**Background**

We sell automation equipment by catalogue to small workshops, laboratories and technical colleges. They want to load machines, drive screws and pack parts without a fenced cell. They need a six-axis collaborative robot arm that works beside people and can be carried from one job to the next.

**Goals**

- Handle 5 kg, with the load's centre up to 120 mm off the tool face, and hold it continuously with the tool face up to 850 mm from the base axis.
- Turn every joint 360° either way, at 180°/s.
- Return to a taught point within ±0.05 mm.
- Sense contact at the tool, up to 50 N and 10 Nm.
- Hold any pose with full load when the supply is cut, yet let a technician free each joint by hand.
- Let a technician exchange any joint with hand tools.

**Constraints**

- 4,000 arms a year.
- At most 23 kg including 6 m of supply cable, so that one person can lift it.
- The foot fits a 170 mm circle, apart from the cable and its sleeve. Existing benches and carriages have four M8 threads on a 132 mm circle and two 8 mm pins opposite each other on that circle, midway between threads. The cable must leave sideways.
- The tool face is ISO 9409-1-50-4-M6. Customers' tools plug into an eight-pole M8 socket with 24 V.
- The existing control box supplies 48 V DC, limited to 12 A, and talks over one RS-485 pair. Usual work should draw about 200 W.
- Protection IP54: workshop dust and splashes.
- No single electronic fault may keep a joint's brake from engaging.

The designer's answer:

**What the load asks of the shoulder**

I start with the shoulder, because it carries everything. I split the length into an upper arm of 425 mm and a forearm of 392.2 mm. With the wrist, the tool face can reach about 958 mm from the shoulder axis, so 850 mm is not the last position of a straight arm.

The arm's own weight is the larger part of the torque. Stretched out, I estimate 16 Nm for the elbow joint, 1 for the upper tube, 19 for the forearm with its first wrist joint, and 26 for what follows: 62 Nm. With the face at 850 mm the arm must bend a little, which brings that to about 58 Nm. The load's centre can then be at 970 mm: 5 × 9.81 × 0.97 = 48 Nm. The shoulder needs 106 Nm continuously, and I set its rating at 108 Nm, with 150 Nm for acceleration.

The elbow needs only about 52 Nm. The base lifts nothing on a level bench, but has to accelerate the whole arm. At wrist 1 the load's lever is √(99.7² + 219.6²) = 241 mm, so the load asks 11.8 Nm. With the wrist's own weight that is about 13 Nm, against a rating of 14 and a peak of 28.

**Six joints from two modules**

Six joints of six sizes would mean six motors, gears and housings to stock. One size for all fails on weight. A large module weighs about 3.8 kg and a small one about 1.3 kg, so three large wrists would bring the arm to some 28 kg and add about 60 Nm at the shoulder, past its peak. I use three large modules of 115 mm diameter and three small ones of 75 mm.

For the gear I compare a planetary with a strain wave reducer. Five arc minutes of backlash at 958 mm is 1.4 mm at the tool, which rules out the planetary. Direct drive would need about 77 times the motor. The strain wave gear is 101:1, size 25 in the large joints and size 14 in the small ones. At 180°/s the motor turns at 30 × 101 = 3,030 rpm, below the idle speeds of 3,900 and 4,050 rpm.

The large motor gives 1.4 Nm steadily. The joint's 108 Nm needs 108 / 101 = 1.07 Nm, so the gear may lose 24 %. The small one gives 0.22 Nm where 0.14 is needed. Both are frameless, with the stator bonded into a sleeve of the housing that carries its heat away.

A crossed roller bearing holds each output. The 114 Nm of a fully stretched arm, over a roller circle of about 88 mm, presses 1.3 kN up on one side of the base bearing and down on the other. An absolute encoder reads the output itself, so the gear's wind-up is seen. At about 20 bits its step is 6 µm at full stretch.

**Stopping a joint without power**

A spring-applied friction brake needs a coil strong enough to hold off its whole clamping force. I put a four-spoked star on the rotor instead, and let a solenoid pin drop into its path. The pin's spring presses with 0.15 × (14 − 7.5) = 1 N when pulled in, so a small coil is enough: it gets the whole 48 V for 0.1 s to pull the pin in, and then holds it on 2 W.

The star must not stop the rotor dead, or the gear takes the blow. It sits between two friction discs under 210 N: 2 × 0.3 × 210 N × 15.1 mm = 1.9 Nm, or about 190 Nm at the joint. That is above any load to be held. The small joints slip at 35 Nm. The star is light, since its own energy goes into one spoke. I estimate 1,100 MPa there, which C45 takes only when hardened. The model names no heat treatment yet, so I have to specify one, and the star then needs an endurance test.

The price is play. The rotor can turn 90° before a spoke meets the pin, which is 0.9° at the joint. At the shoulder that is a drop of up to 15 mm at full stretch. Without gear friction, the clutch then slips 0.9° × 114 / (190 − 114) = 1.35°, another 23 mm, before the arm stands.

**Links that come apart**

The upper tube is 85 mm outside and 77 mm inside. A 70 mm tube with the same 4 mm wall has 54 % of its second moment of area and would bend nearly twice as much. The forearm tube is 75 by 70 mm. Both are 6061 with turned ends welded on. The locating faces are cut after welding, so that heat distortion does not tilt the axes.

A bolted flange would need heads outside the 115 mm outline or access from inside. At six connections, five of them 115 mm across and one 96 mm, two clamp halves wedge a pair of ridges together with two M5 screws. Face teeth carry the twist: at 190 Nm, 17 bearing teeth at 41 mm radius take 270 N each. An eighteenth, wider tooth only keys the angle. The wrists use a spigot with eight radial M3 screws, two of them countersunk to remove play.

The upper arm runs 138 mm beside the base axis and the forearm 7 mm, so the two tubes can pass. The wrist cannot pass the base module, so the elbow stops being useful at about 160° from straight.

**Making 4,000 a year**

Housings and elbow bend are A356, gravity die cast round sand cores. Their ports widen behind the mouth, so a steel core could not be drawn out. Foot, flanges and tube ends are turned and milled from aluminium. The lids are moulded in PC-ABS, and cover and clutch plates are stamped. Gears, bearings, motors, encoder rings and readers, solenoids, lip seals and O-rings are bought.

**Wires through the middle**

A cable loop outside would catch on people and benches, so power and bus run through a tube in each joint and twist with it. In the base, 360° over 163 mm is 2,210°/m, and I allow 2,550 for that wire. Wrist 3 has only 106 mm: 3,400°/m against 3,440 for its thinner wire. The shoulder, with 143 mm, is just as tight. Both need a life test.

Each module is built and tested alone: stator, rotor and bearing plate from the lid side, then the gear and output from below, then brake, encoders and board. The arm is joined from the foot up, and the wires are threaded as each module goes on. Lids come last. To exchange a joint, I take off its lid, its neighbours' lids and the rubber bands, unplug the wires and undo its clamps or radial screws.

At the tool, a disc with three gauged spokes carries the flange. A rubber ring seals the gap over which it flexes.

**Against the brief**

- **5 kg held at 850 mm:** to be tested. By calculation it needs 106 of 108 Nm at the shoulder and 13 of 14 at wrist 1, but a margin of 2 % is less than the error in my estimated masses. I have to weigh the parts and repeat the sum; above 108 Nm, the links must get lighter or the joint stronger. Beyond 850 mm it does not hold throughout: fully stretched, with the load 120 mm out, the shoulder needs 114 Nm, so the controller limits the time there by the motor's calculated heat.
- **180°/s:** met with little load; to be tested at full load, where the motors are fast enough by calculation. The supply cable can lose up to 5 % of the voltage. That leaves the large motor 0.95 × 3,900 − 500 = 3,205 rpm at 1.4 Nm, and the small one 0.95 × 4,050 − 650 = 3,198 at 0.22 Nm, where 3,030 are needed. Windings that idle at 3,600 and 3,750 rpm would reach only 2,920 and 2,912, so I accept the 8 % more motor current that the faster ones take. At full load and speed the shoulder alone takes 1.4 × 2π × (3,030 + 500) / 60 = 518 W of the 12 × 48 × 0.95 = 547 W that reach the arm, so the test must also show whether the 12 A limit leaves enough for the other joints. It can't feed an elbow that lifts its 52 Nm at full speed too, as that takes at least 52 × π = 163 W more. The force sensor's limit of 10 m/s² binds as well: with the load's centre at 970 mm, one joint at 180°/s takes π² × 0.97 = 9.6 m/s² of it. With full load the controller therefore slows joints that turn together, and a single one near full stretch.
- **±360°:** missed at the elbow, about ±160° in use. The other five joints can turn that far, but only where bench, arm and load leave room: on a bench top the upper arm cannot swing down through it. I ask the buyer whether ±160° is enough at the elbow, as more takes a wider, heavier arm.
- **±0.05 mm:** to be tested.
- **50 N and 10 Nm sensing:** to be tested and calibrated. A full 5 kg load adds its own 49 N, so the gauged disc must measure 50 + 49 = 99 N and 10 + 5.9 = 15.9 Nm, plus what acceleration adds, and will read more coarsely. I set the tool board to 150 N and 25 Nm. That leaves (150 − 99) / 5 = 10 m/s² for the load's acceleration, and the controller keeps below it. The disc sits 18 mm behind the face, so it then feels 15.9 + 99 × 0.018 + 5 × 10 × 0.138 = 24.6 Nm. It can bear the whole range: at the hub's 14 mm radius the worst spoke takes 25,000 / (1.5 × 14) = 1,190 N, which over half its 9.5 mm length bends its 7 × 6 mm section with 1,190 × 4.75 / 42 = 135 MPa, and 7075-T6 yields near 500.
- **Holding without power:** open. The slip torque is enough, 190 Nm against 114 at the shoulder and 35 against 13 at wrist 1, but after up to 0.9° of free movement and the slip, the tool can be 15 + 23 = 38 mm lower. I ask the buyer whether that still counts as holding the pose; less takes a star with more spokes, which isn't in the model yet. The solenoid's pull-in when warm is to be tested.
- **Freeing by hand:** met, by a knob on the brake pin, but the lid must come off.
- **Exchange with hand tools:** met: hex and Torx keys undo two M5 screws at a clamp or eight M3 at a wrist connection, and the wires unplug.
- **Work beside people:** not shown. At 180°/s the load's centre moves at π × 0.97 = 3 m/s. Before release I have to work out the permitted speeds from the contact limits of ISO/TS 15066, and how far a moving arm runs on when the supply is cut, and then measure both.
- **Mass:** met, 20.6 kg with cable, against 23 kg.
- **Foot:** met, 151 mm across, with the bolt and pin pattern and the cable at the side.
- **Tool face and socket:** met, four M6 on a 50 mm circle, with a 63 h8 pilot, a 31.5 H7 recess and a 6 H7 pin hole, and an eight-pole M8 socket with 24 V.
- **Supply and bus:** met, 48 V and one RS-485 pair; the 200 W is to be tested.
- **IP54:** to be tested.
- **Single fault:** to be tested by fault injection. Each solenoid lies between two switches, one in its supply and one in its return, each with its own processor, so either can drop the pin. With both in the return, one short from the coil to ground would bypass them. As it is, the supply switch still cuts the coil off after that short, and the return switch does if the supply lead is shorted to 48 V. If a switch or its processor sticks, the other remains.
- **4,000 a year:** the processes suit it. The sensor housing still needs many set-ups, so I have to simplify it or work out its machining time for that number.

**Still to do**

The elbow's travel, the drop after a power cut and the permitted speeds beside people hold up the release. If the buyer needs more than ±160°, I have to work out how far the arm must widen for the wrist to pass the base module, and what the added weight asks of the shoulder. The model that follows doesn't have this wider arm.

design.py (build123d, millimetres) builds the pieces and their assembly, and ends with product, the parts list, where each made piece names the folder of its shop programs. Its other words: bodies: what moves as one, the first standing still; joins: how the copies of a body hold; joints: a tree, each at 0 in the pose drawn; stops: copies that meet at the end of a range; couples: gears, screws, belts and cables; springs: their two ends; order: each copy with the way it comes from, and how far; show: about six seconds of the product at work; stands: false if it is held, hung or bolted down; mounted: what a wall, door or bench holds; carries: the load of its use; yearly: how many are made in a year; spec: the ratings, loads, sizes and flows of such a product; drives: what moves each axis; tools: tool points with their payload; harnesses: wires and cables with their ends, holds and runs, cut to length; tolerances: datums, sizes and fits that matter, by piece. Part 1 of 3:

FILE: design.py
"""Six-axis collaborative arm: 5 kg payload, 850 mm reach, three large and three small joint modules."""

import functools
import math
from types import SimpleNamespace as Sizes

from build123d import *


def sin(angle):
    return math.sin(math.radians(angle))


def cos(angle):
    return math.cos(math.radians(angle))


def tan(angle):
    return math.tan(math.radians(angle))


def polar(radius, angle):
    return radius * cos(angle), radius * sin(angle)


def spaced(radius, count, first=0):
    return [polar(radius, first + 360 * k / count) for k in range(count)]


# ---------------------------------------------------------------- axes and pose
SHOULDER_HEIGHT, UPPER_ARM, FOREARM = 162.5, 425, 392.2
UPPER_OFFSET, FOREARM_OFFSET, WRIST_OFFSET = 138, 7, 133.3  # sideways from axis 1
WRIST_LENGTH, TOOL_LENGTH = 99.7, 99.6
POSE = Sizes(base=-75, shoulder=-29, elbow=93.5, wrist_1=139, wrist_2=11, wrist_3=0)
MOUNT = 47.5
TRAVEL, SPEED, RATIO = 360, 180, 101
PAYLOAD_KG = 5  # with its centre up to 120 off the tool face, which asks 13 Nm of wrist 1

# ---------------------------------------------------------------- fits and threads
# Screws, standoffs and set screws go in with medium threadlocker. It would crack the lids, whose screws go in dry and have a locking patch.
LEAD_IN = 0.5  # chamfer on bores, spigots and shaft ends
EDGE_BREAK = 0.3  # chamfer on the cut edges that a hand meets
PILOT_PLAY, BOND_GAP, SLIDE, PRESS, HUB_PRESS, CAM_PRESS = 0.015, 0.02, 0.004, 0.006, 0.01, 0.02  # on the radius
STRETCH, EDGE_SQUEEZE = 0.4, 0.2  # of the rubber flat rings, on the radius and at each edge
LIP, LIP_ROOT, LIP_TIP, LIP_LEAN = 0.8, 0.45, 0.3, 0.5  # their sealing edges
GROOVE_DEPTH, GROOVE_WIDTH = 0.75, 1.4  # of a face seal, over its cord: squeezed by 25 %, filled to 75 %
STOCK = 1  # on the machined faces of castings
PITCH = {2.5: 0.45, 3: 0.5, 4: 0.7, 5: 0.8, 6: 1}
CLEARANCE = {2.5: 2.9, 3: 3.4, 4: 4.5, 5: 5.5}

# ---------------------------------------------------------------- joint modules
# A module's z runs along its axis toward the lid and its x out of the port; the two axes cross at the origin.
RIM_SLOPE, GASKET, GASKET_GAP, GASKET_WIDTH, WEAR_RING = 23, 3, 2, 3.2, 1  # the gasket is closed-cell foam
WEAR_ROOT = 0.6  # radius inside the wear ring's angle; outside it is one wall more
LARGE = Sizes(
    name="Large", r=57.5, end=-62, port=61.5, blend=26, crotch=3.5, rim=35.5,  # housing
    top=71, crown=480, crown_tilt=0.06, corner=11, lean=1.5, bead=3.2,  # lid
    post_r=51, post_angles=(45, 135, 225, 315),  # lid screws
    wall=3.5, port_wall=7, web=4, bolt_ring=11.5, boss_r=25, boss_end=-38, lid_wall=2, lid_boss=5.5, lid_screw=12,  # walls
    gear_size=25, gear_r=55, gear_floor=-22, brim=3, race=20, race_r=44, spline=10, spline_r=42.5, flex_r=31.8,  # gear
    gear_holes=spaced(51, 12), gear_thread=4, gear_depth=8.5, output_holes=spaced(36.5, 16), flange_seat=-63,  # gear screws; the output circle is made to order
    brim_oring=(93, 1), spline_oring=(66, 1),  # bore and cord of the static seals round the grease
    stator_r=40, gap_r=27, stack=(-12, 8), winding=4.5, sleeve_top=15,  # motor: the rated torque asks 15 kPa of its air gap
    bore_r=11, stub_r=13, journal_r=15, waist_r=16.5, bearing_r=21, bearing=7,  # rotor shaft in 6806 bearings
    seal_r=20, stub_seal_r=17, seal=4, tube_r=10.5, tube_wall=2, tube_seat=8, tube_press=0.024,  # seals and cable tube
    tube_journal_r=10, tube_bearing_r=13.5, tube_bearing=4, ring_r=27.5, pole_pairs=64, key_angle=240,  # 6704 bearing and encoder rings
    plate_top=19, plate_flat=45, dowel_r=44.5, rear_bearing=9.5, shim_r=18, spring=1.8, lip=1.7,  # bearing plate
    star=1.5, star_hub_r=17.2, spoke=5.7, spoke_root=8, pin_r=34, brake_angle=180,  # brake star: caught at full speed, its 0.14 J give 700 N and 1100 MPa
    washer_r=17.2, clutch_plate=0.8, flats=24.5, brake_spring=2.8, brake_free=5.4, brake_force=210,  # its clutch slips at 190 Nm on the joint
    circlip=1.2, groove_r=12.45, brake_wave=(0.55, 3.5, 3), bearing_wave=(0.5, 4, 2),  # DIN 471 groove; strip, waves and turns of the springs
    spring_free=2.6, preload=160,  # the gear's thrust is 120 N at the peak
    board_flat=45, spacers=[(39, 24), (-18, 41), (-18, -41), (39, -24)],  # drive board
    hub_r=18, wing_r=33, wings=((45, 135), (225, 315)),  # cover plate
    rated=108, peak=150)
SMALL = Sizes(
    name="Small", r=37.5, end=-46, port=45.7, blend=10, crotch=6, rim=24.5,  # housing
    top=56, crown=400, crown_tilt=0.02, corner=9, lean=2, bead=2.2,  # lid
    post_r=31.5, post_angles=(60, 180, 300),  # lid screws
    wall=3, port_wall=3, web=3.5, bolt_ring=9.5, boss_r=15, boss_end=-30, lid_wall=1.6, lid_boss=1.6, lid_screw=6,  # walls
    gear_size=14, gear_r=35, gear_floor=-21, brim=2, race=12, race_r=26.5, spline=7, spline_r=25, flex_r=17.8,  # gear
    gear_holes=spaced(32, 8, 22.5), gear_thread=3, gear_depth=7, output_holes=spaced(22, 8), flange_seat=-52.3,  # gear screws
    brim_oring=(56.5, 1), spline_oring=(38, 0.6),  # bore and cord of the static seals round the grease
    stator_r=25, gap_r=14, stack=(-13, 1), winding=3.5, sleeve_top=6.5,  # motor
    bore_r=5.25, stub_r=6.5, journal_r=7.5, waist_r=8.5, bearing_r=12, bearing=5,  # rotor shaft in 6802 bearings
    seal_r=10.5, stub_seal_r=9.5, seal=3, tube_r=4.75, tube_wall=0.9, tube_seat=7.5, tube_press=0.017,  # seals and cable tube
    tube_journal_r=4.5, tube_bearing_r=7, tube_bearing=4.5, ring_r=14.5, pole_pairs=32, key_angle=205,  # 679 bearing and encoder rings
    plate_top=10, plate_flat=27, dowel_r=27.5, rear_bearing=4.5, shim_r=9.5, spring=1.3, lip=1,  # bearing plate
    star=1.2, star_hub_r=9.5, spoke=4, spoke_root=4, pin_r=21, brake_angle=120,  # brake star: caught at full speed, its 0.015 J give 260 N and 600 MPa
    washer_r=8.8, clutch_plate=0.5, flats=12.1, brake_spring=1.8, brake_free=3.7, brake_force=75,  # its clutch slips at 35 Nm on the joint
    circlip=1, groove_r=6.2, brake_wave=(0.3, 3.5, 4), bearing_wave=(0.35, 3, 2),  # DIN 471 groove; strip, waves and turns of the springs
    spring_free=1.9, preload=60,  # the gear's thrust is 40 N at the peak
    board_flat=26, spacers=[(19.5, 19), (-22, -16), (19.5, -19)],  # drive board
    hub_r=11, wing_r=25, wings=((180, 260),),  # cover plate
    rated=14, peak=28)
LONG_PORT = WRIST_OFFSET - FOREARM_OFFSET - (WRIST_LENGTH - SMALL.port)  # wrist 2
STANDOFF, TOP_STANDOFF, SPACER, COVER, BOARD = 25, 10, 15, 1, 1.6  # the stack over the bearing plate
READER, READ_GAP, RING, RING_HUB = 1, 0.3, 1.5, 5.3  # each encoder ring is set to its reading gap at assembly
RING_BED, RING_TRAVEL = 0.2, 1  # the epoxy under the motor's ring, and the way that the output ring can slide
SET_SCREW, SET_SCREW_AT, SET_SCREW_TIP, DIMPLE, DIMPLE_HOLE = 4, 3, 0.5, 1.6, 1  # an ISO 4027 cone point and its countersunk slot in the cable tube
POLE, TRACK_PITCH = 1.28, 3.6  # the iC-MU's pole width, and the distance from its master track in to its nonius track
SHIM, END_FLOAT, STOP, WASHER = 0.5, 0.1, 1, 0.8  # the shim is picked so that the rotor meets its stop within END_FLOAT
HUB_BOND = 2.6  # length of the rotor shaft's end that takes retaining compound; the rest of the hub's seat is pressed and centres it
PLATE_PILOT, PILOT_WALL = 3, 1.3  # the pilot is in its bore before the wave spring bears
PLATE_DOWEL, PLATE_DOWEL_LENGTH, PLATE_DOWEL_SEAT, PLATE_DOWEL_DEPTH, PLATE_DOWEL_HOLE = 2.5, 8, 2.48, 5, 2.55  # clocks the bearing plate
POST_WIDTH, POST_THREAD, SOCKET_ROOM, LEAD_NOTCH, GROMMET_HOLE = 8, 5.5, 8, 10, 12
GROMMETS, GRIP, GROMMET_MOUTH = {"Trunk grommet": (3.2, 18), "Wrist grommet": (2, 13)}, 2, 8  # bore, a little under the wires, and height of the nose
BUSH = Sizes(d=7, seat=6.98, shank=4.5, collar_r=5, collar=2.5, play=0.02, notch=8)  # guides the brake pin in the bearing plate
SOLENOID = Sizes(r=6, stroke=3, head_r=5, head=3, coil=16, top=31, pin=4, play=0.15, tail=2.5, knob=5, knob_top=39, foot=2, screws=[(6.5, -8.5), (6.5, 8.5)])
SOLENOID.head_top = BUSH.collar + SOLENOID.stroke + SOLENOID.head
COIL = Sizes(volts=12, watts=2, boost=0.1)  # it gets the whole 48 V for so many seconds to pull the pin in, and its own volts to hold it
PIN_SPRING = Sizes(free=14, rate=0.15)  # mm and N/mm
SPOKES, SPOKE_END, SPOKE_TIP, SPOKE_FLANK, STAR_GAP, PLATE_PLAY = 4, 2.8, 1, 1.3, 0.5, 0.05  # the head of the pin meets a flat flank of the spoke's tip
NOTCH_R, SKIRT, BEAD_OUT = 3.3, GASKET_GAP + 0.7, 1.5  # lid
RIB, PAD = Sizes(foot=11, r=1.8, proud=0.7), Sizes(start=141, width=22, top=35, proud=0.45)  # on the back of the small lid

for m in (LARGE, SMALL):
    m.band = m.end - WEAR_RING  # where the flat ring starts
    m.race_top = m.gear_floor - m.brim
    m.race_end = m.race_top - m.race
    m.spline_top = m.race_end - 2
    m.spline_end = m.spline_top - m.spline
    m.pilot_r, m.pilot_top = m.flex_r + 1.2, m.spline_end + 1.5
    m.cam_end, m.cam_top = m.pilot_top + 0.5, m.boss_end - 3
    m.seal_floor = m.pilot_top - 0.5 - m.seal
    m.tube_end = m.seal_floor - m.tube_seat
    m.shaft_hole_r = m.bearing_r - 2.25
    m.front_bearing = m.boss_end + m.seal + 2
    m.sleeve_r, m.plate_web = m.stator_r + m.wall, m.sleeve_top - 0.5
    m.shim_top = m.rear_bearing + m.bearing + SHIM
    m.brake = m.shim_top  # from this shoulder up: keyed plate, spring, keyed plate, lining, star, lining, keyed plate, circlip
    m.pressure_plate = m.brake + m.clutch_plate + m.brake_spring
    m.star_seat = m.pressure_plate + m.clutch_plate + WASHER
    m.clip = m.star_seat + m.star + WASHER + m.clutch_plate
    m.hub_end = m.clip + m.circlip + 0.5
    m.board = m.plate_top + SPACER
    m.motor_ring = m.board - READER - READ_GAP - RING
    m.output_ring = m.board + BOARD + READER + READ_GAP
    m.reader_r = m.pole_pairs * POLE / math.pi - TRACK_PITCH / 2
    m.collar_r, m.collar_top = m.tube_bearing_r + 1, m.output_ring - 0.5
    m.tube_bearing_seat = m.collar_top - m.tube_bearing
    m.shaft_top = m.tube_bearing_seat - 0.8
    m.tube_length = m.output_ring + RING_HUB - m.tube_end
    m.cover = m.plate_top + STANDOFF
    m.lid_foot = m.cover + COVER + TOP_STANDOFF
    m.lid_seat = m.lid_foot + m.lid_boss
    m.posts = [polar(m.post_r, angle) for angle in m.post_angles]
    m.dowel = polar(m.dowel_r, m.post_angles[1])
    m.star_r = m.pin_r - SOLENOID.pin / 2 - STAR_GAP
    m.solenoid = Rot(0, 0, m.brake_angle) * Pos(m.pin_r, 0, m.plate_top)
    m.solenoid_holes = [tuple((m.solenoid * Pos(x, y)).position)[:2] for x, y in SOLENOID.screws]

# ---------------------------------------------------------------- clamp connections, by the outside radius at the band
WIDE_BAND, WIDE_RUBBER = 13.5, 1.5
FLANK, TEETH, HOLLOW, TOOTH, FACE_GAP = 30, 18, 1.5, 1.2, 0.2  # face teeth
KEY_TOOTH, KEY_HOLLOW = 3, 4  # so much wider than the rest: the key's flanks stand 0.25 clear, and only the like teeth bear
RIDGE_IN, NECK_IN, BORE_IN, RIDGE, NECK_ROOT = 12.5, 15.5, 20.5, 2.5, 1  # flange radii under the outside, the ridge's width and the neck's fillets
CLAMP_WIDTH, CLAMP_GAP, CLAMP_SCREW_IN, CLAMP_SEAT, CLAMP_HEAD, CLAMP_THREAD = 12.5, 1.6, 7.3, 7, 9, 10
PARTING = WIDE_BAND / 2
OUTPUT_RECESS_R, OUTPUT_HUB_R, OUTPUT_HUB = 39.5, 20, 7  # large output flange

# ---------------------------------------------------------------- screwed wrist connections
NARROW_BAND, NARROW_RUBBER = 7, 1.2
NECK, NECK_R, SPIGOT, SPIGOT_R = 6.7, SMALL.r - NARROW_RUBBER, 8.2, 31
RADIAL_AT, RADIAL_SEAT_R, RADIAL_THREAD, RADIAL_HEAD = 3, 33.8, 6, 5.8
PLAIN_ANGLES, SUNK_ANGLES = (22.5, 112.5, 157.5, 202.5, 292.5, 337.5), (67.5, 247.5)  # the countersunk pair clocks the joint

# ---------------------------------------------------------------- links
UPPER_R, FOREARM_R, FOREARM_FLARE_R = 42.5, 37.5, 48
FLARE_RIM, UPPER_FLARE, FOREARM_FLARE, FLARE_RUNOUT, FLARE_ROOT, FLARE_EDGE = 4, 18, 14, 4, 6, 5
TUBE_BORE_R, TUBE_SPIGOT = {UPPER_R: 38.5, FOREARM_R: 35}, 10
ADAPTER_BORE_R, ADAPTER_HOLLOW_R, ADAPTER_WEB, ADAPTER_COLLAR, ADAPTER_PLAY = 24, 32, 4, 12, 0.04
BEND_REACH = 63.5
BEND_RISE = UPPER_OFFSET - FOREARM_OFFSET + LARGE.band - WIDE_BAND
BEND_WALL, BEND_END_WALL = 3.5, 6
UPPER_START = LARGE.port + WIDE_BAND + UPPER_FLARE + FLARE_RUNOUT
FOREARM_START = BEND_REACH + WIDE_BAND + FOREARM_FLARE + FLARE_RUNOUT
UPPER_TUBE = UPPER_ARM - 2 * UPPER_START
FOREARM_TUBE = FOREARM - FOREARM_START - SMALL.port - NARROW_BAND - ADAPTER_COLLAR

# ---------------------------------------------------------------- foot: four M8 with ISO 7089 washers on a 132 circle, a hole and a slot for 8 mm pins
FOOT_R, FOOT_RIM, FOOT_COLLAR, FOOT_BLEND = 75.5, 18, 4, 15
FOOT_TOP = SHOULDER_HEIGHT + LARGE.band - WIDE_BAND
BOLT_R, BOLT_HOLE, POCKET_FLOOR, POCKET_WALL, POCKET_CORNER = 66, 8.5, 21, 38, 9.5
PIN_SEAT, PIN_SLOT, PIN_DEPTH = 8, 10, 10
HOLLOW_R, ROOF, ROOF_TOP, GLAND = 52, 70, 78, 16
LOBE_R, LOBES = 30, ((38, 24), (31, 46))  # scallops in the hollow: distance from the axis and depth
CABLE_HEIGHT, CABLE_D, CABLE_HOLE, CABLE_SLEEVE, CABLE_STUB = 10, 8.5, 12, 22, 40
EARTH, LUG = (-20, 20), 0.8

# ---------------------------------------------------------------- tool flange: ISO 9409-1-50-4-M6
TOOL_PILOT_R, TOOL_PILOT, TOOL_RECESS_R, TOOL_RECESS, TOOL_HOLE_R, TOOL_THREAD, TOOL_PIN = 31.5, 6.5, 15.75, 6.2, 25, 8, 6
TOOL_RIM, SENSOR_END, SENSOR_GAP, SOCKET_Z, SOCKET_FLAT, SOCKET_PAD, SOCKET_COLLAR, SOCKET_NOSE = 4, -88, 0.5, -63, 34, 12, 2, 7
LEDGE_TOP, LEDGE, LEDGE_R, SENSOR_BORE_R, FLANGE_BACK = -75, 3.5, 23.5, 32, -85.2
SPIDER, SPIDER_HUB_R, SPIDER_BORE_R, SPOKE, SPOKE_ANGLES = 6, 14, 4, 7, (60, 180, 300)  # force sensor
RIM_HOLES, HUB_HOLES, HUB_THREAD = spaced(27.5, 6, 30), spaced(9.5, 6, 30), 5
HUB_DOWELS, DOWEL, DOWEL_LENGTH, DOWEL_SEAT = spaced(9.5, 2), 4, 10, 3.98  # carry the torque of wrist 3; reamed through spider and flange together, which stay a marked pair
TOOL_SPACER, TOOL_BOARD_R, TOOL_SPACERS = 6, 30.3, spaced(27, 3, 60)
GAUGE_NOTCH, GAUGE_NOTCH_R, TIE_HOLES = 7, 23, [(-3.5, -9), (3.5, -9)]  # ways through the tool board for the gauge leads and a cable tie
SPIDER_R, SPIDER_TOP, TOOL_BOARD = SENSOR_BORE_R - 0.06, LEDGE_TOP - LEDGE, LEDGE_TOP + TOOL_SPACER

UP, DOWN = (Align.CENTER, Align.CENTER, Align.MIN), (Align.CENTER, Align.CENTER, Align.MAX)
FLIP = Rot(180, 0, 0)


# ================================================================ sketches and features that pieces share
def corners(points):
    """The (r, z) corners of a profile; a third number at a corner is its chamfer."""
    out = []
    for k, (r, z, *size) in enumerate(points):
        if not size:
            out.append((r, z))
            continue
        for other in (points[k - 1], points[(k + 1) % len(points)]):
            share = size[0] / math.dist((r, z), other[:2])
            out.append((r + (other[0] - r) * share, z + (other[1] - z) * share))
    return out


def profile(points, rounds=()):
    """A half section to revolve about Z; rounds are ((r, z), radius)."""
    with BuildSketch(Plane.XZ) as half:
        Polygon(*corners(points), align=None)
        for corner, radius in rounds:
            fillet(half.vertices().sort_by_distance(corner)[0], radius)
    return half.sketch


def turned(points, rounds=()):
    with BuildPart() as body:
        revolve(profile(points, rounds), Axis.Z)
    return body.part


def ring(inner, outer, height, start=0):
    return turned([(inner, start), (outer, start), (outer, start + height), (inner, start + height)])


def edge_break(r):
    """What the chamfer takes off the rim of a shoulder that looks up at z = 0."""
    size = EDGE_BREAK + 0.1
    return turned([(r - size, 0.1), (r + 0.1, -size), (r + 0.1, 0.1)])


def oring_groove(oring):
    """The groove of a face seal, from z = 0 up."""
    bore, cord = oring
    return ring(bore / 2, bore / 2 + GROOVE_WIDTH * cord, GROOVE_DEPTH * cord)


def drill_depth(size, depth):
    return depth + 2 * PITCH[size]


@functools.cache
def tapped(size, depth):
    """A blind thread and the drilled end under it, from the origin down."""
    core, end = (size - PITCH[size]) / 2, -drill_depth(size, depth)
    return turned([(0, 0), (size / 2, 0), (size / 2, -depth), (core, -depth), (core, end), (0, end)])


def port_place(distance):
    """The shoulder of a port: z points out of it, x toward the lid."""
    return Plane((distance, 0, 0), x_dir=(0, 0, 1), z_dir=(1, 0, 0)).location


def radial_place(angle, radius, z):
    return Rot(0, 0, angle) * Pos(radius, 0, z) * Rot(0, 90, 0)


def rim_plane(m, lift=0):
    return Plane((0, 0, m.rim), x_dir=(cos(RIM_SLOPE), 0, sin(RIM_SLOPE)), z_dir=(-sin(RIM_SLOPE), 0, cos(RIM_SLOPE))).offset(lift)


def sloped(body, slope):
    """The body with its level planes rising toward the port; it stays round as seen along the axis."""
    return body.solid().transform_geometry(Matrix([[1, 0, 0, 0], [0, 1, 0, 0], [slope, 0, 1, 0], [0, 0, 0, 1]]))


def ridge_outline(r, face):
    """Neck, flank and ridge of a clamp flange, from its shoulder at z = 0 up to its face."""
    foot = PARTING - RIDGE - (NECK_IN - RIDGE_IN) * tan(FLANK)
    return [(r - NECK_IN, 0), (r - NECK_IN, foot), (r - RIDGE_IN, PARTING - RIDGE), (r - RIDGE_IN, face)]


def neck_fillets(r):
    return [(corner, NECK_ROOT) for corner in ridge_outline(r, PARTING)[:2]]


def face_teeth(r, inner):
    """The teeth on a clamp flange; the one on +x is wider and keys the connection."""
    with BuildPart() as teeth:
        for k in range(TEETH):
            root, tip = ((HOLLOW - z) / tan(FLANK) + KEY_TOOTH / 2 * (k == 0) for z in (-FACE_GAP, TOOTH))
            with BuildSketch(Plane.YZ.rotated((0, 0, 360 * k / TEETH)).offset(inner - 1)):
                Polygon((-root, PARTING - FACE_GAP), (root, PARTING - FACE_GAP), (tip, PARTING + TOOTH), (-tip, PARTING + TOOTH), align=None)
        extrude(amount=r - inner)
        add(ring(inner, r - RIDGE_IN, WIDE_BAND), mode=Mode.INTERSECT)
    return teeth.part


@functools.cache
def hollowed_flange(r):
    """A clamp flange with the hollows that take the teeth; it is rooted in its shoulder."""
    with BuildPart() as flange:
        revolve(profile([(r - BORE_IN, -1), (r - RIDGE_IN, -1), (r - RIDGE_IN, 0), *ridge_outline(r, PARTING), (r - BORE_IN, PARTING)], neck_fillets(r)), Axis.Z)
        for k in range(TEETH):
            floor = [-KEY_HOLLOW / 2, KEY_HOLLOW / 2] if k == 0 else [0]
            mouth = floor[-1] + (HOLLOW + 0.5) / tan(FLANK)
            with BuildSketch(Plane.YZ.rotated((0, 0, 360 * k / TEETH)).offset(r - BORE_IN - 1)):
                Polygon(*[(y, PARTING - HOLLOW) for y in floor], (mouth, PARTING + 0.5), (-mouth, PARTING + 0.5), align=None)
        extrude(amount=BORE_IN, mode=Mode.SUBTRACT)
    return flange.part


@functools.cache
def neck_holes():
    """The screw holes of a wrist neck whose shoulder is z = 0."""
    hole, head = CLEARANCE[3] / 2, RADIAL_HEAD / 2
    with BuildPart() as holes:
        with Locations(*[radial_place(a, RADIAL_SEAT_R, RADIAL_AT) for a in PLAIN_ANGLES]):
            add(turned([(0, -4), (hole, -4), (hole, 0), (head, 0), (head, 4), (0, 4)]))
        with Locations(*[radial_place(a, NECK_R, RADIAL_AT) for a in SUNK_ANGLES]):
            add(turned([(0, -7), (hole, -7), (hole, hole - head), (head, 0), (head, 1), (0, 1)]))
    return holes.part


def spigot_thread_places(shoulder):
    """Where the radial threads of a spigot lie, given the place of the shoulder of the neck over it."""
    return [shoulder * radial_place(a, SPIGOT_R, RADIAL_AT) for a in sorted(PLAIN_ANGLES + SUNK_ANGLES)]


# ================================================================ housings and elbow bend
ARC_WEIGHTS = (1, math.sqrt(0.5), 1)  # make a quarter circle of three control points


def tee_skin(m, port, low, high):
    """Barrel and port of one diameter, blended widely on the flanks and tightly in both crotches."""
    faces = [Face.extrude(Edge.make_three_point_arc((0, m.r, low), (-m.r, 0, low), (0, -m.r, low)), (0, 0, high - low))]
    faces += [Face(Wire.make_circle(m.r, plane)) for plane in (Plane.XY.offset(low), Plane.XY.offset(high), Plane.YZ.offset(port))]
    for side in (m.r, -m.r):
        for way, end, crotch in ((1, high, 2), (-1, low, m.crotch)):
            quarter = [(0, side, m.blend), (m.r, side, m.r + crotch), (m.r, 0, m.r + crotch)]
            barrel = [[(a, y, end), (a, y, way * b)] for a, y, b in quarter]
            blend = [[(a, y, way * b), (a, y, way * a), (b, y, way * a)] for a, y, b in quarter]
            branch = [[(b, y, way * a), (port, y, way * a)] for a, y, b in quarter]
            faces += [Face.make_bezier_surface(net, [[w] * len(net[0]) for w in ARC_WEIGHTS]) for net in (barrel, blend, branch)]
        cheeks = [Edge.make_bezier((0, side, z), (0, side, 0), (m.blend, side, 0)) for z in (m.blend, -m.blend)]
        faces.append(Face(Wire([Edge.make_line((0, side, -m.blend), (0, side, m.blend)), *cheeks])))
    return Solid(Shell(faces)).fix()


def housing_room(m, port, prints=20):
    """What the sand core leaves hollow: gear well, motor sleeve, the jacket round it and the port."""
    inner, deck, floor = m.r - m.wall, m.gear_floor + m.bolt_ring, m.gear_floor - STOCK
    top, low, high, hub = m.sleeve_top + STOCK, m.end - prints, m.r + prints, m.shaft_hole_r - STOCK
    mouth = m.r - BORE_IN if m is LARGE else SPIGOT_R - STOCK
    with BuildPart() as room:
        with Locations(port_place(0)):
            add(turned([(0, 0), (inner - 0.5, 0), (inner - 0.5, port - m.port_wall), (mouth, port - m.port_wall), (mouth, port + prints + 8), (0, port + prints + 8)],
                       [((inner - 0.5, port - m.port_wall), 2)]))
        revolve(profile([(0, low), (m.r, low), (m.r, deck), (m.sleeve_r + 2, deck), (m.sleeve_r + 2, top), (0, top)], [((m.r, deck), 2)]), Axis.Z, mode=Mode.SUBTRACT)
        revolve(profile([(0, low), (m.gear_r - STOCK, low), (m.gear_r - STOCK, floor), (m.boss_r + STOCK, floor), (m.boss_r + STOCK, m.boss_end - STOCK),
                         (hub, m.boss_end - STOCK), (hub, m.front_bearing + STOCK), (m.bearing_r - STOCK, m.front_bearing + STOCK),
                         (m.bearing_r - STOCK, m.gear_floor + m.web), (m.stator_r - STOCK, m.gear_floor + m.web), (m.stator_r - STOCK, top),
                         (m.sleeve_r, top), (m.sleeve_r, deck), (inner, deck), (inner, high), (0, high)],
                        [((m.stator_r - STOCK, m.gear_floor + m.web), 1.5), ((m.sleeve_r, deck), 1.5), ((m.gear_r - STOCK, floor), 2), ((m.boss_r + STOCK, floor), 2)]), Axis.Z)
        with BuildSketch(Plane.XY.offset(deck - 3)):
            for angle in m.post_angles:
                SlotCenterPoint(polar((m.sleeve_r + m.post_r + 2) / 2, angle), polar(m.post_r + 1.5, angle), POST_WIDTH)
        extrude(amount=top - deck + 3, mode=Mode.SUBTRACT)
    return room.part


def gear_well(m):
    """The machined side of a housing that takes gear and lip seal; its shaft hole is the datum for the motor side."""
    return [(m.r + 1, m.end), (m.gear_r, m.end, LEAD_IN), (m.gear_r, m.gear_floor), (m.boss_r, m.gear_floor), (m.boss_r, m.boss_end),
            (m.seal_r, m.boss_end, LEAD_IN), (m.seal_r, m.boss_end + m.seal), (m.shaft_hole_r, m.boss_end + m.seal),
            (m.shaft_hole_r, m.front_bearing + STOCK), (0, m.front_bearing + STOCK), (0, m.end - 5), (m.r + 1, m.end - 5)]


def motor_well(m):
    """The machined side that takes front bearing, stator and bearing plate."""
    web, reach = m.gear_floor + m.web, m.r - m.wall
    return [(0, m.front_bearing), (m.bearing_r, m.front_bearing), (m.bearing_r, web, LEAD_IN), (m.bearing_r + 1, web), (m.bearing_r + 1, m.stack[0]),
            (m.stator_r, m.stack[0]), (m.stator_r, m.sleeve_top, LEAD_IN), (reach, m.sleeve_top), (reach, m.sleeve_top + 2), (0, m.sleeve_top + 2)]


def housing(m, port):
    with BuildPart() as body:
        add(tee_skin(m, port, m.end - STOCK, m.r + 10))
        split(bisect_by=rim_plane(m), keep=Keep.BOTTOM)
        add(housing_room(m, port), mode=Mode.SUBTRACT)
        with Locations(port_place(port)):
            if m is LARGE:
                add(hollowed_flange(m.r))
            else:
                add(turned([(SPIGOT_R, 0), (NECK_R, 0), (NECK_R, NECK), (SPIGOT_R, NECK, LEAD_IN)]))
                Cylinder(SPIGOT_R, m.wall + 0.5, align=DOWN, mode=Mode.SUBTRACT)
                add(neck_holes(), mode=Mode.SUBTRACT)
        revolve(profile(gear_well(m)), Axis.Z, mode=Mode.SUBTRACT)
        revolve(profile(motor_well(m)), Axis.Z, mode=Mode.SUBTRACT)
        with Locations(port_place(port), Pos(0, 0, m.end) * FLIP):
            add(edge_break(m.r), mode=Mode.SUBTRACT)
        with Locations((m.stator_r, 0, m.stack[1] - 1)):  # way out for the motor leads
            Box(4 * m.wall, LEAD_NOTCH, 10, align=UP, mode=Mode.SUBTRACT)
        with Locations(*[Pos(x, y, m.gear_floor) * FLIP for x, y in m.gear_holes]):
            add(tapped(m.gear_thread, m.gear_depth), mode=Mode.SUBTRACT)
        with Locations(*[(x, y, m.sleeve_top) for x, y in m.posts]):
            add(tapped(3, POST_THREAD), mode=Mode.SUBTRACT)
        with Locations(*[(x, y, m.plate_top - 1) for x, y in m.posts]):  # room for a socket on the standoffs
            Cylinder(SOCKET_ROOM / 2, m.r, align=UP, mode=Mode.SUBTRACT)
        with Locations((*m.dowel, m.sleeve_top)):
            Cylinder(PLATE_DOWEL_SEAT / 2, PLATE_DOWEL_DEPTH, align=DOWN, mode=Mode.SUBTRACT)
    return body.part


def make_large_housing():
    return housing(LARGE, LARGE.port)


def make_small_housing():
    return housing(SMALL, SMALL.port)


def make_long_housing():
    return housing(SMALL, LONG_PORT)


def bend_skin(inset=0):
    """A quarter bend that narrows from the elbow's output (+z) to the forearm (+x)."""
    wide, narrow = LARGE.r - inset, FOREARM_FLARE_R - inset
    faces = [Face(Wire.make_circle(wide, Plane.XY.offset(BEND_RISE))), Face(Wire.make_circle(narrow, Plane.YZ.offset(BEND_REACH)))]
    for u, v in ((1, 1), (1, -1), (-1, 1), (-1, -1)):
        net = [[(wide * a, wide * b, BEND_RISE), (wide * a, (wide - 1.5) * b, narrow * a), (BEND_REACH, narrow * b, narrow * a)] for a, b in ((u, 0), (u, v), (0, v))]
        faces.append(Face.make_bezier_surface(net, [[p * q for q in ARC_WEIGHTS] for p in ARC_WEIGHTS]))
    return Solid(Shell(faces)).fix()


BEND_ENDS = ((Pos(0, 0, BEND_RISE), LARGE.r), (port_place(BEND_REACH), FOREARM_FLARE_R))


def bend_room(prints=28):
    with BuildPart() as room:
        add(bend_skin(BEND_WALL))
        for place, r in BEND_ENDS:
            split(bisect_by=Plane(place).offset(-BEND_END_WALL), keep=Keep.BOTTOM)
        for place, r in BEND_ENDS:
            with Locations(place * Pos(0, 0, -BEND_END_WALL - 1)):
                Cylinder(r - BORE_IN, prints + BEND_END_WALL + 1, align=UP)
    return room.part


def make_elbow_bend():
    with BuildPart() as bend:
        add(bend_skin())
        add(bend_room(), mode=Mode.SUBTRACT)
        for place, r in BEND_ENDS:
            with Locations(place):
                add(hollowed_flange(r))
                add(edge_break(r), mode=Mode.SUBTRACT)
    return bend.part


# ================================================================ lids
def lid_radius(m, z):
    return m.r - (z - m.rim + m.r * tan(RIM_SLOPE)) * tan(m.lean)


def crown(m, inset=0):
    """A drafted wall, a round shoulder and a shallow dome that rises toward the port."""
    top = m.top - inset
    edge = (lid_radius(m, top) - inset, top - m.r ** 2 / (2 * m.crown))
    with BuildPart() as dome:
        with BuildSketch(Plane.XZ) as half:
            with BuildLine():
                Polyline((0, top), (0, 0), (lid_radius(m, 0) - inset, 0), edge)
                TangentArc((0, top), edge, tangent=(1, 0))
            make_face()
            fillet(half.vertices().sort_by_distance(edge)[0], m.corner - inset)
        revolve(axis=Axis.Z)
    return sloped(dome.part, m.crown_tilt)


def screw_notches(m, radius, floor):
    with BuildPart() as notches:
        for angle in m.post_angles:
            with BuildSketch(Plane.XY.offset(floor)):
                SlotCenterPoint(polar(m.post_r + 6, angle), polar(m.post_r, angle), 2 * radius)
            extrude(amount=18, taper=-2)
    return notches.part


def lid_outside(m):
    seat = m.rim + GASKET_GAP / cos(RIM_SLOPE)
    with BuildPart() as lid:
        add(crown(m))
        lip = (m.r + BEAD_OUT - 0.2, seat + m.bead)
        add(sloped(turned([(0, seat - 4), (m.r + BEAD_OUT, seat - 4), lip, (m.r - 3, lip[1] + 1), (0, lip[1] + 1)], [(lip, 1.2)]), tan(RIM_SLOPE)))
        if m is SMALL:  # a round rib up to the rear screw and a pad beside it
            length = m.lid_seat - RIB.foot
            with Locations(Pos(RIB.r - RIB.proud - lid_radius(m, RIB.foot), 0, RIB.foot) * Rot(0, m.lean, 0)):
                add(turned([(0, 0), (RIB.r, 0), (RIB.r, length), (0, length)], [((RIB.r, length), RIB.r - 0.3)]))
            face = [(lid_radius(m, z) + PAD.proud, z) for z in (RIB.foot, PAD.top)]
            revolve(profile([(m.r - 3, RIB.foot), *face, (m.r - 3, PAD.top + 1)]).rotate(Axis.Z, PAD.start), Axis.Z, PAD.width)
        split(bisect_by=rim_plane(m, GASKET_GAP - SKIRT))
        add(screw_notches(m, NOTCH_R, m.lid_seat), mode=Mode.SUBTRACT)
    return lid.part


def lid_inside(m):
    seat = m.rim + GASKET_GAP / cos(RIM_SLOPE)
    with BuildPart() as room:
        add(crown(m, m.lid_wall))
        add(screw_notches(m, NOTCH_R + m.lid_wall - 0.2, m.lid_seat - m.lid_wall), mode=Mode.SUBTRACT)
        if m.lid_boss > m.lid_wall:
            add(screw_notches(m, NOTCH_R, m.lid_foot), mode=Mode.SUBTRACT)
        add(sloped(turned([(0, seat - 4), (m.r + 0.3, seat - 4), (m.r + 0.2, seat), (0, seat)]), tan(RIM_SLOPE)))
        with Locations(*[(x, y, m.lid_seat) for x, y in m.posts]):
            Cone(CLEARANCE[3] / 2 + 0.1, CLEARANCE[3] / 2, m.lid_boss + 1, align=DOWN)
    return room.part


def lid(m):
    with BuildPart() as shell:
        add(lid_outside(m))
        add(lid_inside(m), mode=Mode.SUBTRACT)
    return shell.part


def make_large_lid():
    return lid(LARGE)


def make_small_lid():
    return lid(SMALL)


def gasket(m):
    with BuildPart() as sheet:
        with BuildSketch():
            Ellipse(m.r / cos(RIM_SLOPE), m.r)
            Ellipse((m.r - GASKET_WIDTH) / cos(RIM_SLOPE), m.r - GASKET_WIDTH, mode=Mode.SUBTRACT)
        extrude(amount=GASKET)
    return sheet.part


def make_large_gasket():
    return gasket(LARGE)


def make_small_gasket():
    return gasket(SMALL)


# ================================================================ rings and clamps at the connections
def wear_ring_outline(m):
    bore, lip = m.gear_r - 1.7, m.gear_r - 0.35
    return [(bore, -WEAR_RING), (m.r, -WEAR_RING), (m.r, 0), (lip, 0), (lip, 2.5, 0.3), (bore, 2.5)]


def wear_ring(m):
    outline = wear_ring_outline(m)
    return turned(outline, [(outline[3], WEAR_ROOT), (outline[0], WEAR_ROOT + WEAR_RING)])


def make_large_wear_ring():
    return wear_ring(LARGE)


def make_small_wear_ring():
    return wear_ring(SMALL)


def flat_ring(r, wall, band):
    """Under size in the bore, so that it grips its seat. Only the thin lips at its edges are over size: they bend, and seal with little drag."""
    outer = r - STRETCH / 2
    edge = [(r - wall - STRETCH, LIP), (outer - LIP_ROOT, LIP), (outer - LIP_LEAN - LIP_TIP, 0), (outer - LIP_LEAN, 0), (outer, LIP)]
    return turned(edge + [(radius, band + 2 * EDGE_SQUEEZE - z) for radius, z in edge[::-1]])


def make_large_flat_ring():
    return flat_ring(LARGE.r, WIDE_RUBBER, WIDE_BAND)


def make_forearm_flat_ring():
    return flat_ring(FOREARM_FLARE_R, WIDE_RUBBER, WIDE_BAND)


def make_small_flat_ring():
    return flat_ring(SMALL.r, NARROW_RUBBER, NARROW_BAND)


def clamp_groove(r):
    """The groove whose flanks wedge two ridges together; it clears their crests and necks."""
    bore, floor = r - NECK_IN + 0.6, r - RIDGE_IN + 0.4
    mouth, root = (RIDGE + (r - RIDGE_IN - radius) * tan(FLANK) for radius in (bore, floor))
    return [(bore, mouth), (floor, root), (floor, -root), (bore, -mouth)]


def clamp_screw_places(r, x):
    return [Pos(x, side * (r - CLAMP_SCREW_IN), 0) * Rot(0, 90, 0) for side in (1, -1)]


def clamp_half(r, threaded):
    groove, half = clamp_groove(r), CLAMP_WIDTH / 2
    with BuildPart() as clamp:
        revolve(profile([(groove[0][0], -half), (r - WIDE_RUBBER, -half), (r - WIDE_RUBBER, half), (groove[0][0], half), *groove]), Axis.Z)
        split(bisect_by=Plane.YZ.offset(CLAMP_GAP / 2))
        if threaded:
            with Locations(*[place * FLIP for place in clamp_screw_places(r, CLAMP_GAP / 2)]):
                add(tapped(5, CLAMP_THREAD), mode=Mode.SUBTRACT)
        else:
            with Locations(*clamp_screw_places(r, CLAMP_SEAT)):
                Cylinder(CLEARANCE[5] / 2, 2 * CLAMP_SEAT, mode=Mode.SUBTRACT)
                Cylinder(CLAMP_HEAD / 2, r, align=UP, mode=Mode.SUBTRACT)
            with Locations(*clamp_screw_places(r + CLAMP_HEAD / 2, CLAMP_SEAT)):  # the seats open outward, so that no feather edge stays
                Box(CLAMP_HEAD - 1, CLAMP_HEAD, r, align=UP, mode=Mode.SUBTRACT)
    return clamp.part


def make_large_clamp_cap():
    return clamp_half(LARGE.r, False)


def make_large_clamp_saddle():
    return clamp_half(LARGE.r, True)


def make_forearm_clamp_cap():
    return clamp_half(FOREARM_FLARE_R, False)


def make_forearm_clamp_saddle():
    return clamp_half(FOREARM_FLARE_R, True)


# ================================================================ foot and tubes
FOOT_OUTSIDE = [(FOOT_R, 0, LEAD_IN), (FOOT_R, FOOT_RIM), (LARGE.r, FOOT_TOP - FOOT_COLLAR), (LARGE.r, FOOT_TOP, EDGE_BREAK)]
FOOT_HOLLOW = [(GLAND / 2, ROOF), (HOLLOW_R, ROOF, 8), (HOLLOW_R, 0)]
FOOT_BLENDS = [(corner, FOOT_BLEND) for corner in FOOT_OUTSIDE[1:3]]
FOOT_BOLTS, (FOOT_PIN, FOOT_SLOT) = spaced(BOLT_R, 4, 45), spaced(BOLT_R, 2, 90)


def make_foot():
    with BuildPart() as foot:
        well = LARGE.r - BORE_IN
        revolve(profile([*FOOT_OUTSIDE, (well, FOOT_TOP), (well, ROOF_TOP), (GLAND / 2, ROOF_TOP), *FOOT_HOLLOW], FOOT_BLENDS), Axis.Z)
        with Locations((0, 0, FOOT_TOP)):
            add(hollowed_flange(LARGE.r))
        with BuildSketch(Plane.XY.offset(POCKET_FLOOR)):
            with GridLocations(2 * POCKET_WALL + FOOT_R, 2 * POCKET_WALL + FOOT_R, 2, 2):
                RectangleRounded(FOOT_R, FOOT_R, POCKET_CORNER)
        extrude(amount=FOOT_TOP, mode=Mode.SUBTRACT)
        for distance, depth in LOBES:
            with PolarLocations(distance, 2):
                Cylinder(LOBE_R, depth, align=UP, mode=Mode.SUBTRACT)
        with Locations((0, 0, LOBES[0][1])), PolarLocations(LOBES[1][0], 2):
            Cone(LOBE_R + EDGE_BREAK, LOBE_R - EDGE_BREAK, 2 * EDGE_BREAK, align=UP, mode=Mode.SUBTRACT)
        with Locations(*FOOT_BOLTS):
            Cylinder(BOLT_HOLE / 2, POCKET_FLOOR, align=UP, mode=Mode.SUBTRACT)
        underside, bolt_mouths = foot.faces().sort_by(Axis.Z)[0], foot.edges(Select.LAST).group_by(Axis.Z)[-1]
        chamfer([*bolt_mouths, *(edge for rim in underside.inner_wires() for edge in rim.edges())], EDGE_BREAK)
        with BuildSketch():
            with Locations(FOOT_PIN):
                Circle(PIN_SEAT / 2)
            with Locations(FOOT_SLOT):
                SlotOverall(PIN_SLOT, PIN_SEAT, rotation=90)
        extrude(amount=PIN_DEPTH, mode=Mode.SUBTRACT)
        chamfer(foot.edges(Select.LAST).group_by(Axis.Z)[0], LEAD_IN)
        with Locations((*EARTH, ROOF)):
            Cylinder(4 / 2, ROOF_TOP - ROOF, align=UP, mode=Mode.SUBTRACT)
        with Locations(radial_place(0, HOLLOW_R, CABLE_HEIGHT)):
            Cylinder(CABLE_HOLE / 2, FOOT_R, align=UP, mode=Mode.SUBTRACT)
    return foot.part


# Each end butts against its tube and is TIG welded over its spigot. The bead is dressed flush; the seams bear 15 MPa at most, so they stay as welded.
# Face teeth, wrist spigot and radial threads are cut after that, both ends in one fixture, which sets the link's axes parallel.
def flare_outside(r, tube_r, length):
    """From the spigot in the tube up to the shoulder at z = 0, and its blends."""
    seam, spigot, root, edge = -length - FLARE_RUNOUT, TUBE_BORE_R[tube_r] - 0.1, (tube_r, -length), (r, -FLARE_RIM)
    return [(spigot, seam - TUBE_SPIGOT, LEAD_IN), (spigot, seam), (tube_r, seam), root, edge, (r, 0, EDGE_BREAK)], [(root, FLARE_ROOT), (edge, FLARE_EDGE)]


def flare(r, tube_r, length):
    (outside, blends), bore = flare_outside(r, tube_r, length), r - BORE_IN
    with BuildPart() as end:
        revolve(profile([(bore, outside[0][1]), *outside, *ridge_outline(r, PARTING - FACE_GAP), (bore, PARTING - FACE_GAP)], blends + neck_fillets(r)), Axis.Z)
        add(face_teeth(r, bore))
    return end.part


def make_upper_flare():
    return flare(LARGE.r, UPPER_R, UPPER_FLARE)


def make_forearm_flare():
    return flare(FOREARM_FLARE_R, FOREARM_R, FOREARM_FLARE)


def make_upper_tube():
    return ring(TUBE_BORE_R[UPPER_R], UPPER_R, UPPER_TUBE)


def make_forearm_tube():
    return ring(TUBE_BORE_R[FOREARM_R], FOREARM_R, FOREARM_TUBE)


# The adapter's z = 0 is the shoulder of the wrist's port.
ADAPTER_SEAM, ADAPTER_PLUG_R = NARROW_BAND + ADAPTER_COLLAR, TUBE_BORE_R[FOREARM_R] - 0.1
ADAPTER_WRIST_SIDE = [(ADAPTER_BORE_R, NECK - SPIGOT), (SPIGOT_R - ADAPTER_PLAY, NECK - SPIGOT, LEAD_IN), (SPIGOT_R - ADAPTER_PLAY, NECK), (ADAPTER_PLUG_R, NECK),
                      (ADAPTER_PLUG_R, NARROW_BAND), (FOREARM_R, NARROW_BAND, EDGE_BREAK)]
ADAPTER_TUBE_SIDE = [(FOREARM_R, ADAPTER_SEAM), (ADAPTER_PLUG_R, ADAPTER_SEAM), (ADAPTER_PLUG_R, ADAPTER_SEAM + TUBE_SPIGOT, LEAD_IN),
                     (ADAPTER_HOLLOW_R, ADAPTER_SEAM + TUBE_SPIGOT), (ADAPTER_HOLLOW_R, NARROW_BAND + ADAPTER_WEB, 2), (ADAPTER_BORE_R, NARROW_BAND + ADAPTER_WEB)]


def make_wrist_adapter():
    with BuildPart() as adapter:
        revolve(profile(ADAPTER_WRIST_SIDE + ADAPTER_TUBE_SIDE), Axis.Z)
        with Locations(*spigot_thread_places(Location())):
            Cylinder(1.5, SPIGOT_R - ADAPTER_BORE_R + 1, align=DOWN, mode=Mode.SUBTRACT)
    return adapter.part


# ================================================================ made pieces inside a module
LARGE_OUTPUT = Pos(0, 0, LARGE.band) * FLIP  # shoulder of the toothed flange
WRIST_OUTPUT = Pos(0, 0, SMALL.band - NARROW_BAND)  # shoulder of the neck that goes over the spigot


def flange_gear_side(m, mouth):
    """An output flange from its cable mouth, past tube seat and seal pocket, to the pilot in the rigid ring."""
    way = m.tube_r - m.tube_wall
    return [(way, mouth, 1.5), (way, m.tube_end), (m.tube_journal_r, m.tube_end), (m.tube_journal_r, m.seal_floor, 0.3), (m.stub_seal_r, m.seal_floor),
            (m.stub_seal_r, m.pilot_top, LEAD_IN), (m.pilot_r - PILOT_PLAY, m.pilot_top, 0.3), (m.pilot_r - PILOT_PLAY, m.spline_end)]

def make_large_output_flange():
    m, face = LARGE, PARTING - FACE_GAP
    with BuildPart() as flange:
        ridge = [(r, m.band - z) for r, z in ridge_outline(m.r, face)[1:]]
        revolve(profile([*flange_gear_side(m, m.band - OUTPUT_HUB), (m.r - NECK_IN, m.spline_end), *ridge, (OUTPUT_RECESS_R, m.band - face),
                         (OUTPUT_RECESS_R, m.flange_seat), (OUTPUT_HUB_R, m.flange_seat), (OUTPUT_HUB_R, m.band - OUTPUT_HUB)]), Axis.Z)
        with Locations(LARGE_OUTPUT):
            add(face_teeth(m.r, OUTPUT_RECESS_R))
        with Locations(*[(x, y, m.spline_end) for x, y in m.output_holes]):
            Hole(CLEARANCE[3] / 2)
    return flange.part


SPIGOT_STOP = SMALL.band - NARROW_BAND + NECK
SMALL_FLANGE_OUTSIDE = [(SPIGOT_R + 2, SMALL.spline_end), (SPIGOT_R + 2, SPIGOT_STOP), (SPIGOT_R - PILOT_PLAY, SPIGOT_STOP), (SPIGOT_R - PILOT_PLAY, SPIGOT_STOP - SPIGOT, LEAD_IN)]


def make_small_output_flange():
    with BuildPart() as flange:
        revolve(profile([*flange_gear_side(SMALL, SPIGOT_STOP - SPIGOT), *SMALL_FLANGE_OUTSIDE]), Axis.Z)
        with Locations(*[(x, y, SMALL.flange_seat) for x, y in SMALL.output_holes]):
            Hole(CLEARANCE[3] / 2)
            Cylinder(3, SPIGOT, align=DOWN, mode=Mode.SUBTRACT)
        with Locations(*spigot_thread_places(WRIST_OUTPUT)):
            add(tapped(3, RADIAL_THREAD), mode=Mode.SUBTRACT)
    return flange.part


def cable_tube_outline(m):
    """One end is pressed into the output flange; the other slides in the bearing of the encoder hub and carries the output ring."""
    bore, spigot, journal = m.tube_r - m.tube_wall, m.tube_journal_r + m.tube_press, m.tube_journal_r - SLIDE
    low, high = m.tube_seat + 0.5, m.shaft_top - m.tube_end
    return [(bore, 0), (spigot, 0, 0.3), (spigot, low), (m.tube_r, low + 1), (m.tube_r, high - 1), (journal, high), (journal, m.tube_length, 0.3), (bore, m.tube_length)]


def dimple_place(m):
    return radial_place(0, m.tube_journal_r - SLIDE, m.output_ring + SET_SCREW_AT - m.tube_end)


def cable_tube(m):
    with BuildPart() as tube:
        revolve(profile(cable_tube_outline(m)), Axis.Z)
        with BuildSketch(Plane(dimple_place(m))):
            SlotCenterToCenter(RING_TRAVEL, DIMPLE_HOLE)
        extrude(amount=-m.tube_wall - 1, mode=Mode.SUBTRACT)
        with BuildSketch(Plane(dimple_place(m)).offset((DIMPLE_HOLE - DIMPLE) / 2)):
            SlotCenterToCenter(RING_TRAVEL, DIMPLE_HOLE)
        extrude(amount=DIMPLE / 2, taper=-45, mode=Mode.SUBTRACT)
    return tube.part


def make_large_cable_tube():
    return cable_tube(LARGE)


def make_small_cable_tube():
    return cable_tube(SMALL)


def shaft_steps(m, stock=0):
    """A rotor shaft's two sides, each from its end to the collar that stops the magnet ring."""
    stub, journal, collar = m.stub_r + stock, m.journal_r + PRESS + stock, m.waist_r + 1.5
    end, waist = m.seal_floor + 0.6, m.waist_r - BOND_GAP + stock
    front = [(m.bore_r, end), (stub + CAM_PRESS, end, LEAD_IN), (stub + CAM_PRESS, m.cam_top), (journal, m.cam_top, 0.3), (journal, m.front_bearing + m.bearing),
             (m.waist_r, m.front_bearing + m.bearing), (m.waist_r, m.stack[0] - 2), (collar, m.stack[0] - 2)]
    rear = [(m.bore_r, m.shaft_top), (stub + HUB_PRESS, m.shaft_top, 0.3), (stub + HUB_PRESS, m.brake), (journal, m.brake, 0.3), (journal, m.rear_bearing),
            (waist, m.rear_bearing, 0.3), (waist, m.stack[0]), (collar, m.stack[0])]
    return front, rear


def rotor_shaft(m):
    front, rear = shaft_steps(m)
    with BuildPart() as shaft:
        revolve(profile(front + rear[::-1]), Axis.Z)
        add(ring(m.groove_r, m.journal_r, m.circlip + 0.1, m.clip - 0.1), mode=Mode.SUBTRACT)
        add(ring(m.stub_r - BOND_GAP, m.journal_r, HUB_BOND, m.shaft_top - HUB_BOND), mode=Mode.SUBTRACT)
        with BuildSketch(Plane.XY.offset(m.brake)):  # two flats drive the clutch plates
            with GridLocations(0, m.flats + m.stub_r, 1, 2):
                Rectangle(2 * m.stub_r, m.stub_r)
        extrude(amount=m.shaft_top - m.brake, mode=Mode.SUBTRACT)
    return shaft.part


def make_large_rotor_shaft():
    return rotor_shaft(LARGE)


def make_small_rotor_shaft():
    return rotor_shaft(SMALL)


def encoder_hub_outline(m):
    """Pressed and bonded on the end of the rotor shaft: the motor's encoder ring is bedded on its brim, round the collar that holds the cable tube's bearing."""
    collar, brim, ledge, low, bed = m.collar_r - BOND_GAP, m.collar_r + 2.5, m.stub_r - 0.7, m.hub_end, m.motor_ring - RING_BED
    return [(collar, m.collar_top, 0.3), (collar, bed), (brim, bed), (brim, low), (m.stub_r, low, 0.3), (m.stub_r, m.shaft_top), (ledge, m.shaft_top),
            (ledge, m.tube_bearing_seat), (m.tube_bearing_r - PRESS, m.tube_bearing_seat), (m.tube_bearing_r - PRESS, m.collar_top, 0.3)]


def make_large_encoder_hub():
    return turned(encoder_hub_outline(LARGE))


def make_small_encoder_hub():
    return turned(encoder_hub_outline(SMALL))


def plate_outline(m):
    """A bearing plate's motor side with the pilot round the winding, its lid side, and the bearing seat with the rotor's stop and the spring's recess."""
    edge, boss, floor, stop = m.r - m.wall - 0.5, m.bearing_r + 2.5, m.shim_top + m.spring, m.shim_top + END_FLOAT
    pilot, pilot_in, pilot_end, web = m.stator_r - PILOT_PLAY, m.stator_r - PILOT_WALL, m.sleeve_top - PLATE_PILOT, m.plate_web
    low = min(m.rear_bearing, pilot_end) - 0.5
    under = [(boss, low), (boss, web), (pilot_in, web), (pilot_in, pilot_end), (pilot, pilot_end, 0.3), (pilot, m.sleeve_top), (edge, m.sleeve_top)]
    over = [(edge, m.plate_top), (boss, m.plate_top), (boss, floor + m.lip)]
    seat = [(m.washer_r + 0.5, floor + m.lip), (m.washer_r + 0.5, floor), (m.bearing_r - STOP, floor), (m.bearing_r - STOP, stop), (m.bearing_r, stop), (m.bearing_r, low, LEAD_IN)]
    return under, over, seat


def bearing_plate(m):
    with BuildPart() as plate:
        revolve(profile(sum(plate_outline(m), [])), Axis.Z)
        split(bisect_by=Plane.YZ.offset(m.plate_flat), keep=Keep.BOTTOM)
        with Locations(*[(x, y, m.plate_top) for x, y in m.posts]):
            Hole(CLEARANCE[3] / 2)
        with Locations(*[(x, y, m.plate_top) for x, y in m.spacers + m.solenoid_holes]):
            Hole(2.5 / 2)
        with Locations((*m.dowel, m.plate_top)):
            Hole(PLATE_DOWEL_HOLE / 2)
        with Locations(m.solenoid):
            Hole(BUSH.seat / 2)
        with Locations(Rot(0, 0, m.brake_angle) * Pos(m.stator_r, 0, m.plate_web)):  # a gap in the pilot gives drill and reamer a level start
            Box(BUSH.notch, BUSH.notch, PLATE_PILOT, align=DOWN, mode=Mode.SUBTRACT)
    return plate.part


def make_large_bearing_plate():
    return bearing_plate(LARGE)


def make_small_bearing_plate():
    return bearing_plate(SMALL)


def brake_star(m):
    """Light, with tapered spokes on wide roots: the pin stops it dead, and it takes up its own energy as a spring."""
    edge = [(m.star_hub_r - 1, m.spoke / 2), (m.star_r - SPOKE_FLANK, SPOKE_END / 2), (m.star_r, SPOKE_TIP / 2)]
    with BuildPart() as star:
        with BuildSketch() as outline:
            Circle(m.star_hub_r)
            with PolarLocations(0, SPOKES, 180 / SPOKES):
                Polygon(*[(x, -y) for x, y in edge], *edge[::-1], align=None)
            fillet(outline.vertices().sort_by_distance((0, 0))[:2 * SPOKES], m.spoke_root)
            Circle(m.stub_r + 0.15, mode=Mode.SUBTRACT)
        extrude(amount=m.star)
    return star.part


def make_large_brake_star():
    return brake_star(LARGE)


def make_small_brake_star():
    return brake_star(SMALL)


def clutch_plate(m):
    """Keyed on the shaft's flats, so that both linings carry torque and neither spring nor circlip is rubbed."""
    with BuildPart() as plate:
        with BuildSketch():
            Circle(m.washer_r)
        extrude(amount=m.clutch_plate)
        with BuildSketch():
            Circle(m.stub_r + PLATE_PLAY)
            Rectangle(2 * m.washer_r, m.flats + 2 * PLATE_PLAY, mode=Mode.INTERSECT)
        extrude(amount=m.clutch_plate, mode=Mode.SUBTRACT)
    return plate.part


def make_large_clutch_plate():
    return clutch_plate(LARGE)


def make_small_clutch_plate():
    return clutch_plate(SMALL)


def cover_plate(m):
    """Keeps the wires off the encoder ring and carries their grommet."""
    with BuildPart() as plate:
        with BuildSketch() as outline:
            for start, end in m.wings:
                Polygon((0, 0), *[polar(m.r, a) for a in (start, (start + end) / 2, end)], align=None)
            Circle(m.wing_r, mode=Mode.INTERSECT)
            Circle(m.hub_r)
            for angle in m.post_angles:
                Rectangle(m.post_r + 2.6, 7, rotation=angle, align=(Align.MIN, Align.CENTER))
            fillet(outline.vertices(), 0.8)
            for angle in m.post_angles:
                SlotCenterPoint(polar(m.post_r + 2, angle), polar(m.post_r, angle), 3.2, mode=Mode.SUBTRACT)
            for start, end in m.wings:
                for share in (0.6, 0.82):
                    SlotArc(Edge.make_circle(share * m.wing_r, start_angle=start + 22, end_angle=end - 22), 2.5, mode=Mode.SUBTRACT)
            Circle(GROMMET_HOLE / 2, mode=Mode.SUBTRACT)
        extrude(amount=COVER)
    return plate.part


def make_large_cover_plate():
    return cover_plate(LARGE)


def make_small_cover_plate():
    return cover_plate(SMALL)


def drive_board(m):
    with BuildPart() as board:
        with BuildSketch():
            Circle(m.r - m.wall - 1.5)
            with Locations((m.board_flat, 0)):
                Rectangle(m.r, 2 * m.r, align=(Align.MIN, Align.CENTER), mode=Mode.SUBTRACT)
            for angle in m.post_angles:
                SlotCenterPoint(polar(m.r, angle), polar(m.post_r, angle), 7.5, mode=Mode.SUBTRACT)
            SlotCenterPoint(polar(m.r, m.brake_angle), polar(m.pin_r, m.brake_angle), 2 * SOLENOID.r + 2, mode=Mode.SUBTRACT)
            Circle(m.collar_r + 0.5, mode=Mode.SUBTRACT)
            with Locations(*m.spacers):
                Circle(2.7 / 2, mode=Mode.SUBTRACT)
        extrude(amount=BOARD)
    return board.part


def make_large_drive_board():
    return drive_board(LARGE)


def make_small_drive_board():
    return drive_board(SMALL)


# ================================================================ force sensor and tool flange, in the frame of wrist 3
SENSOR_SHOULDER = SMALL.band - NARROW_BAND
SENSOR_REAR = [(LEDGE_R, LEDGE_TOP), (SPIGOT_R, LEDGE_TOP), (SPIGOT_R, SPIGOT_STOP, LEAD_IN)]
SENSOR_OUTSIDE = [(NECK_R, SPIGOT_STOP), (NECK_R, SENSOR_SHOULDER), (SMALL.r, SENSOR_SHOULDER, EDGE_BREAK), (SMALL.r, SENSOR_END, EDGE_BREAK)]
SENSOR_FRONT = [(SENSOR_BORE_R, SENSOR_END, LEAD_IN), (SENSOR_BORE_R, SPIDER_TOP), (LEDGE_R, SPIDER_TOP)]
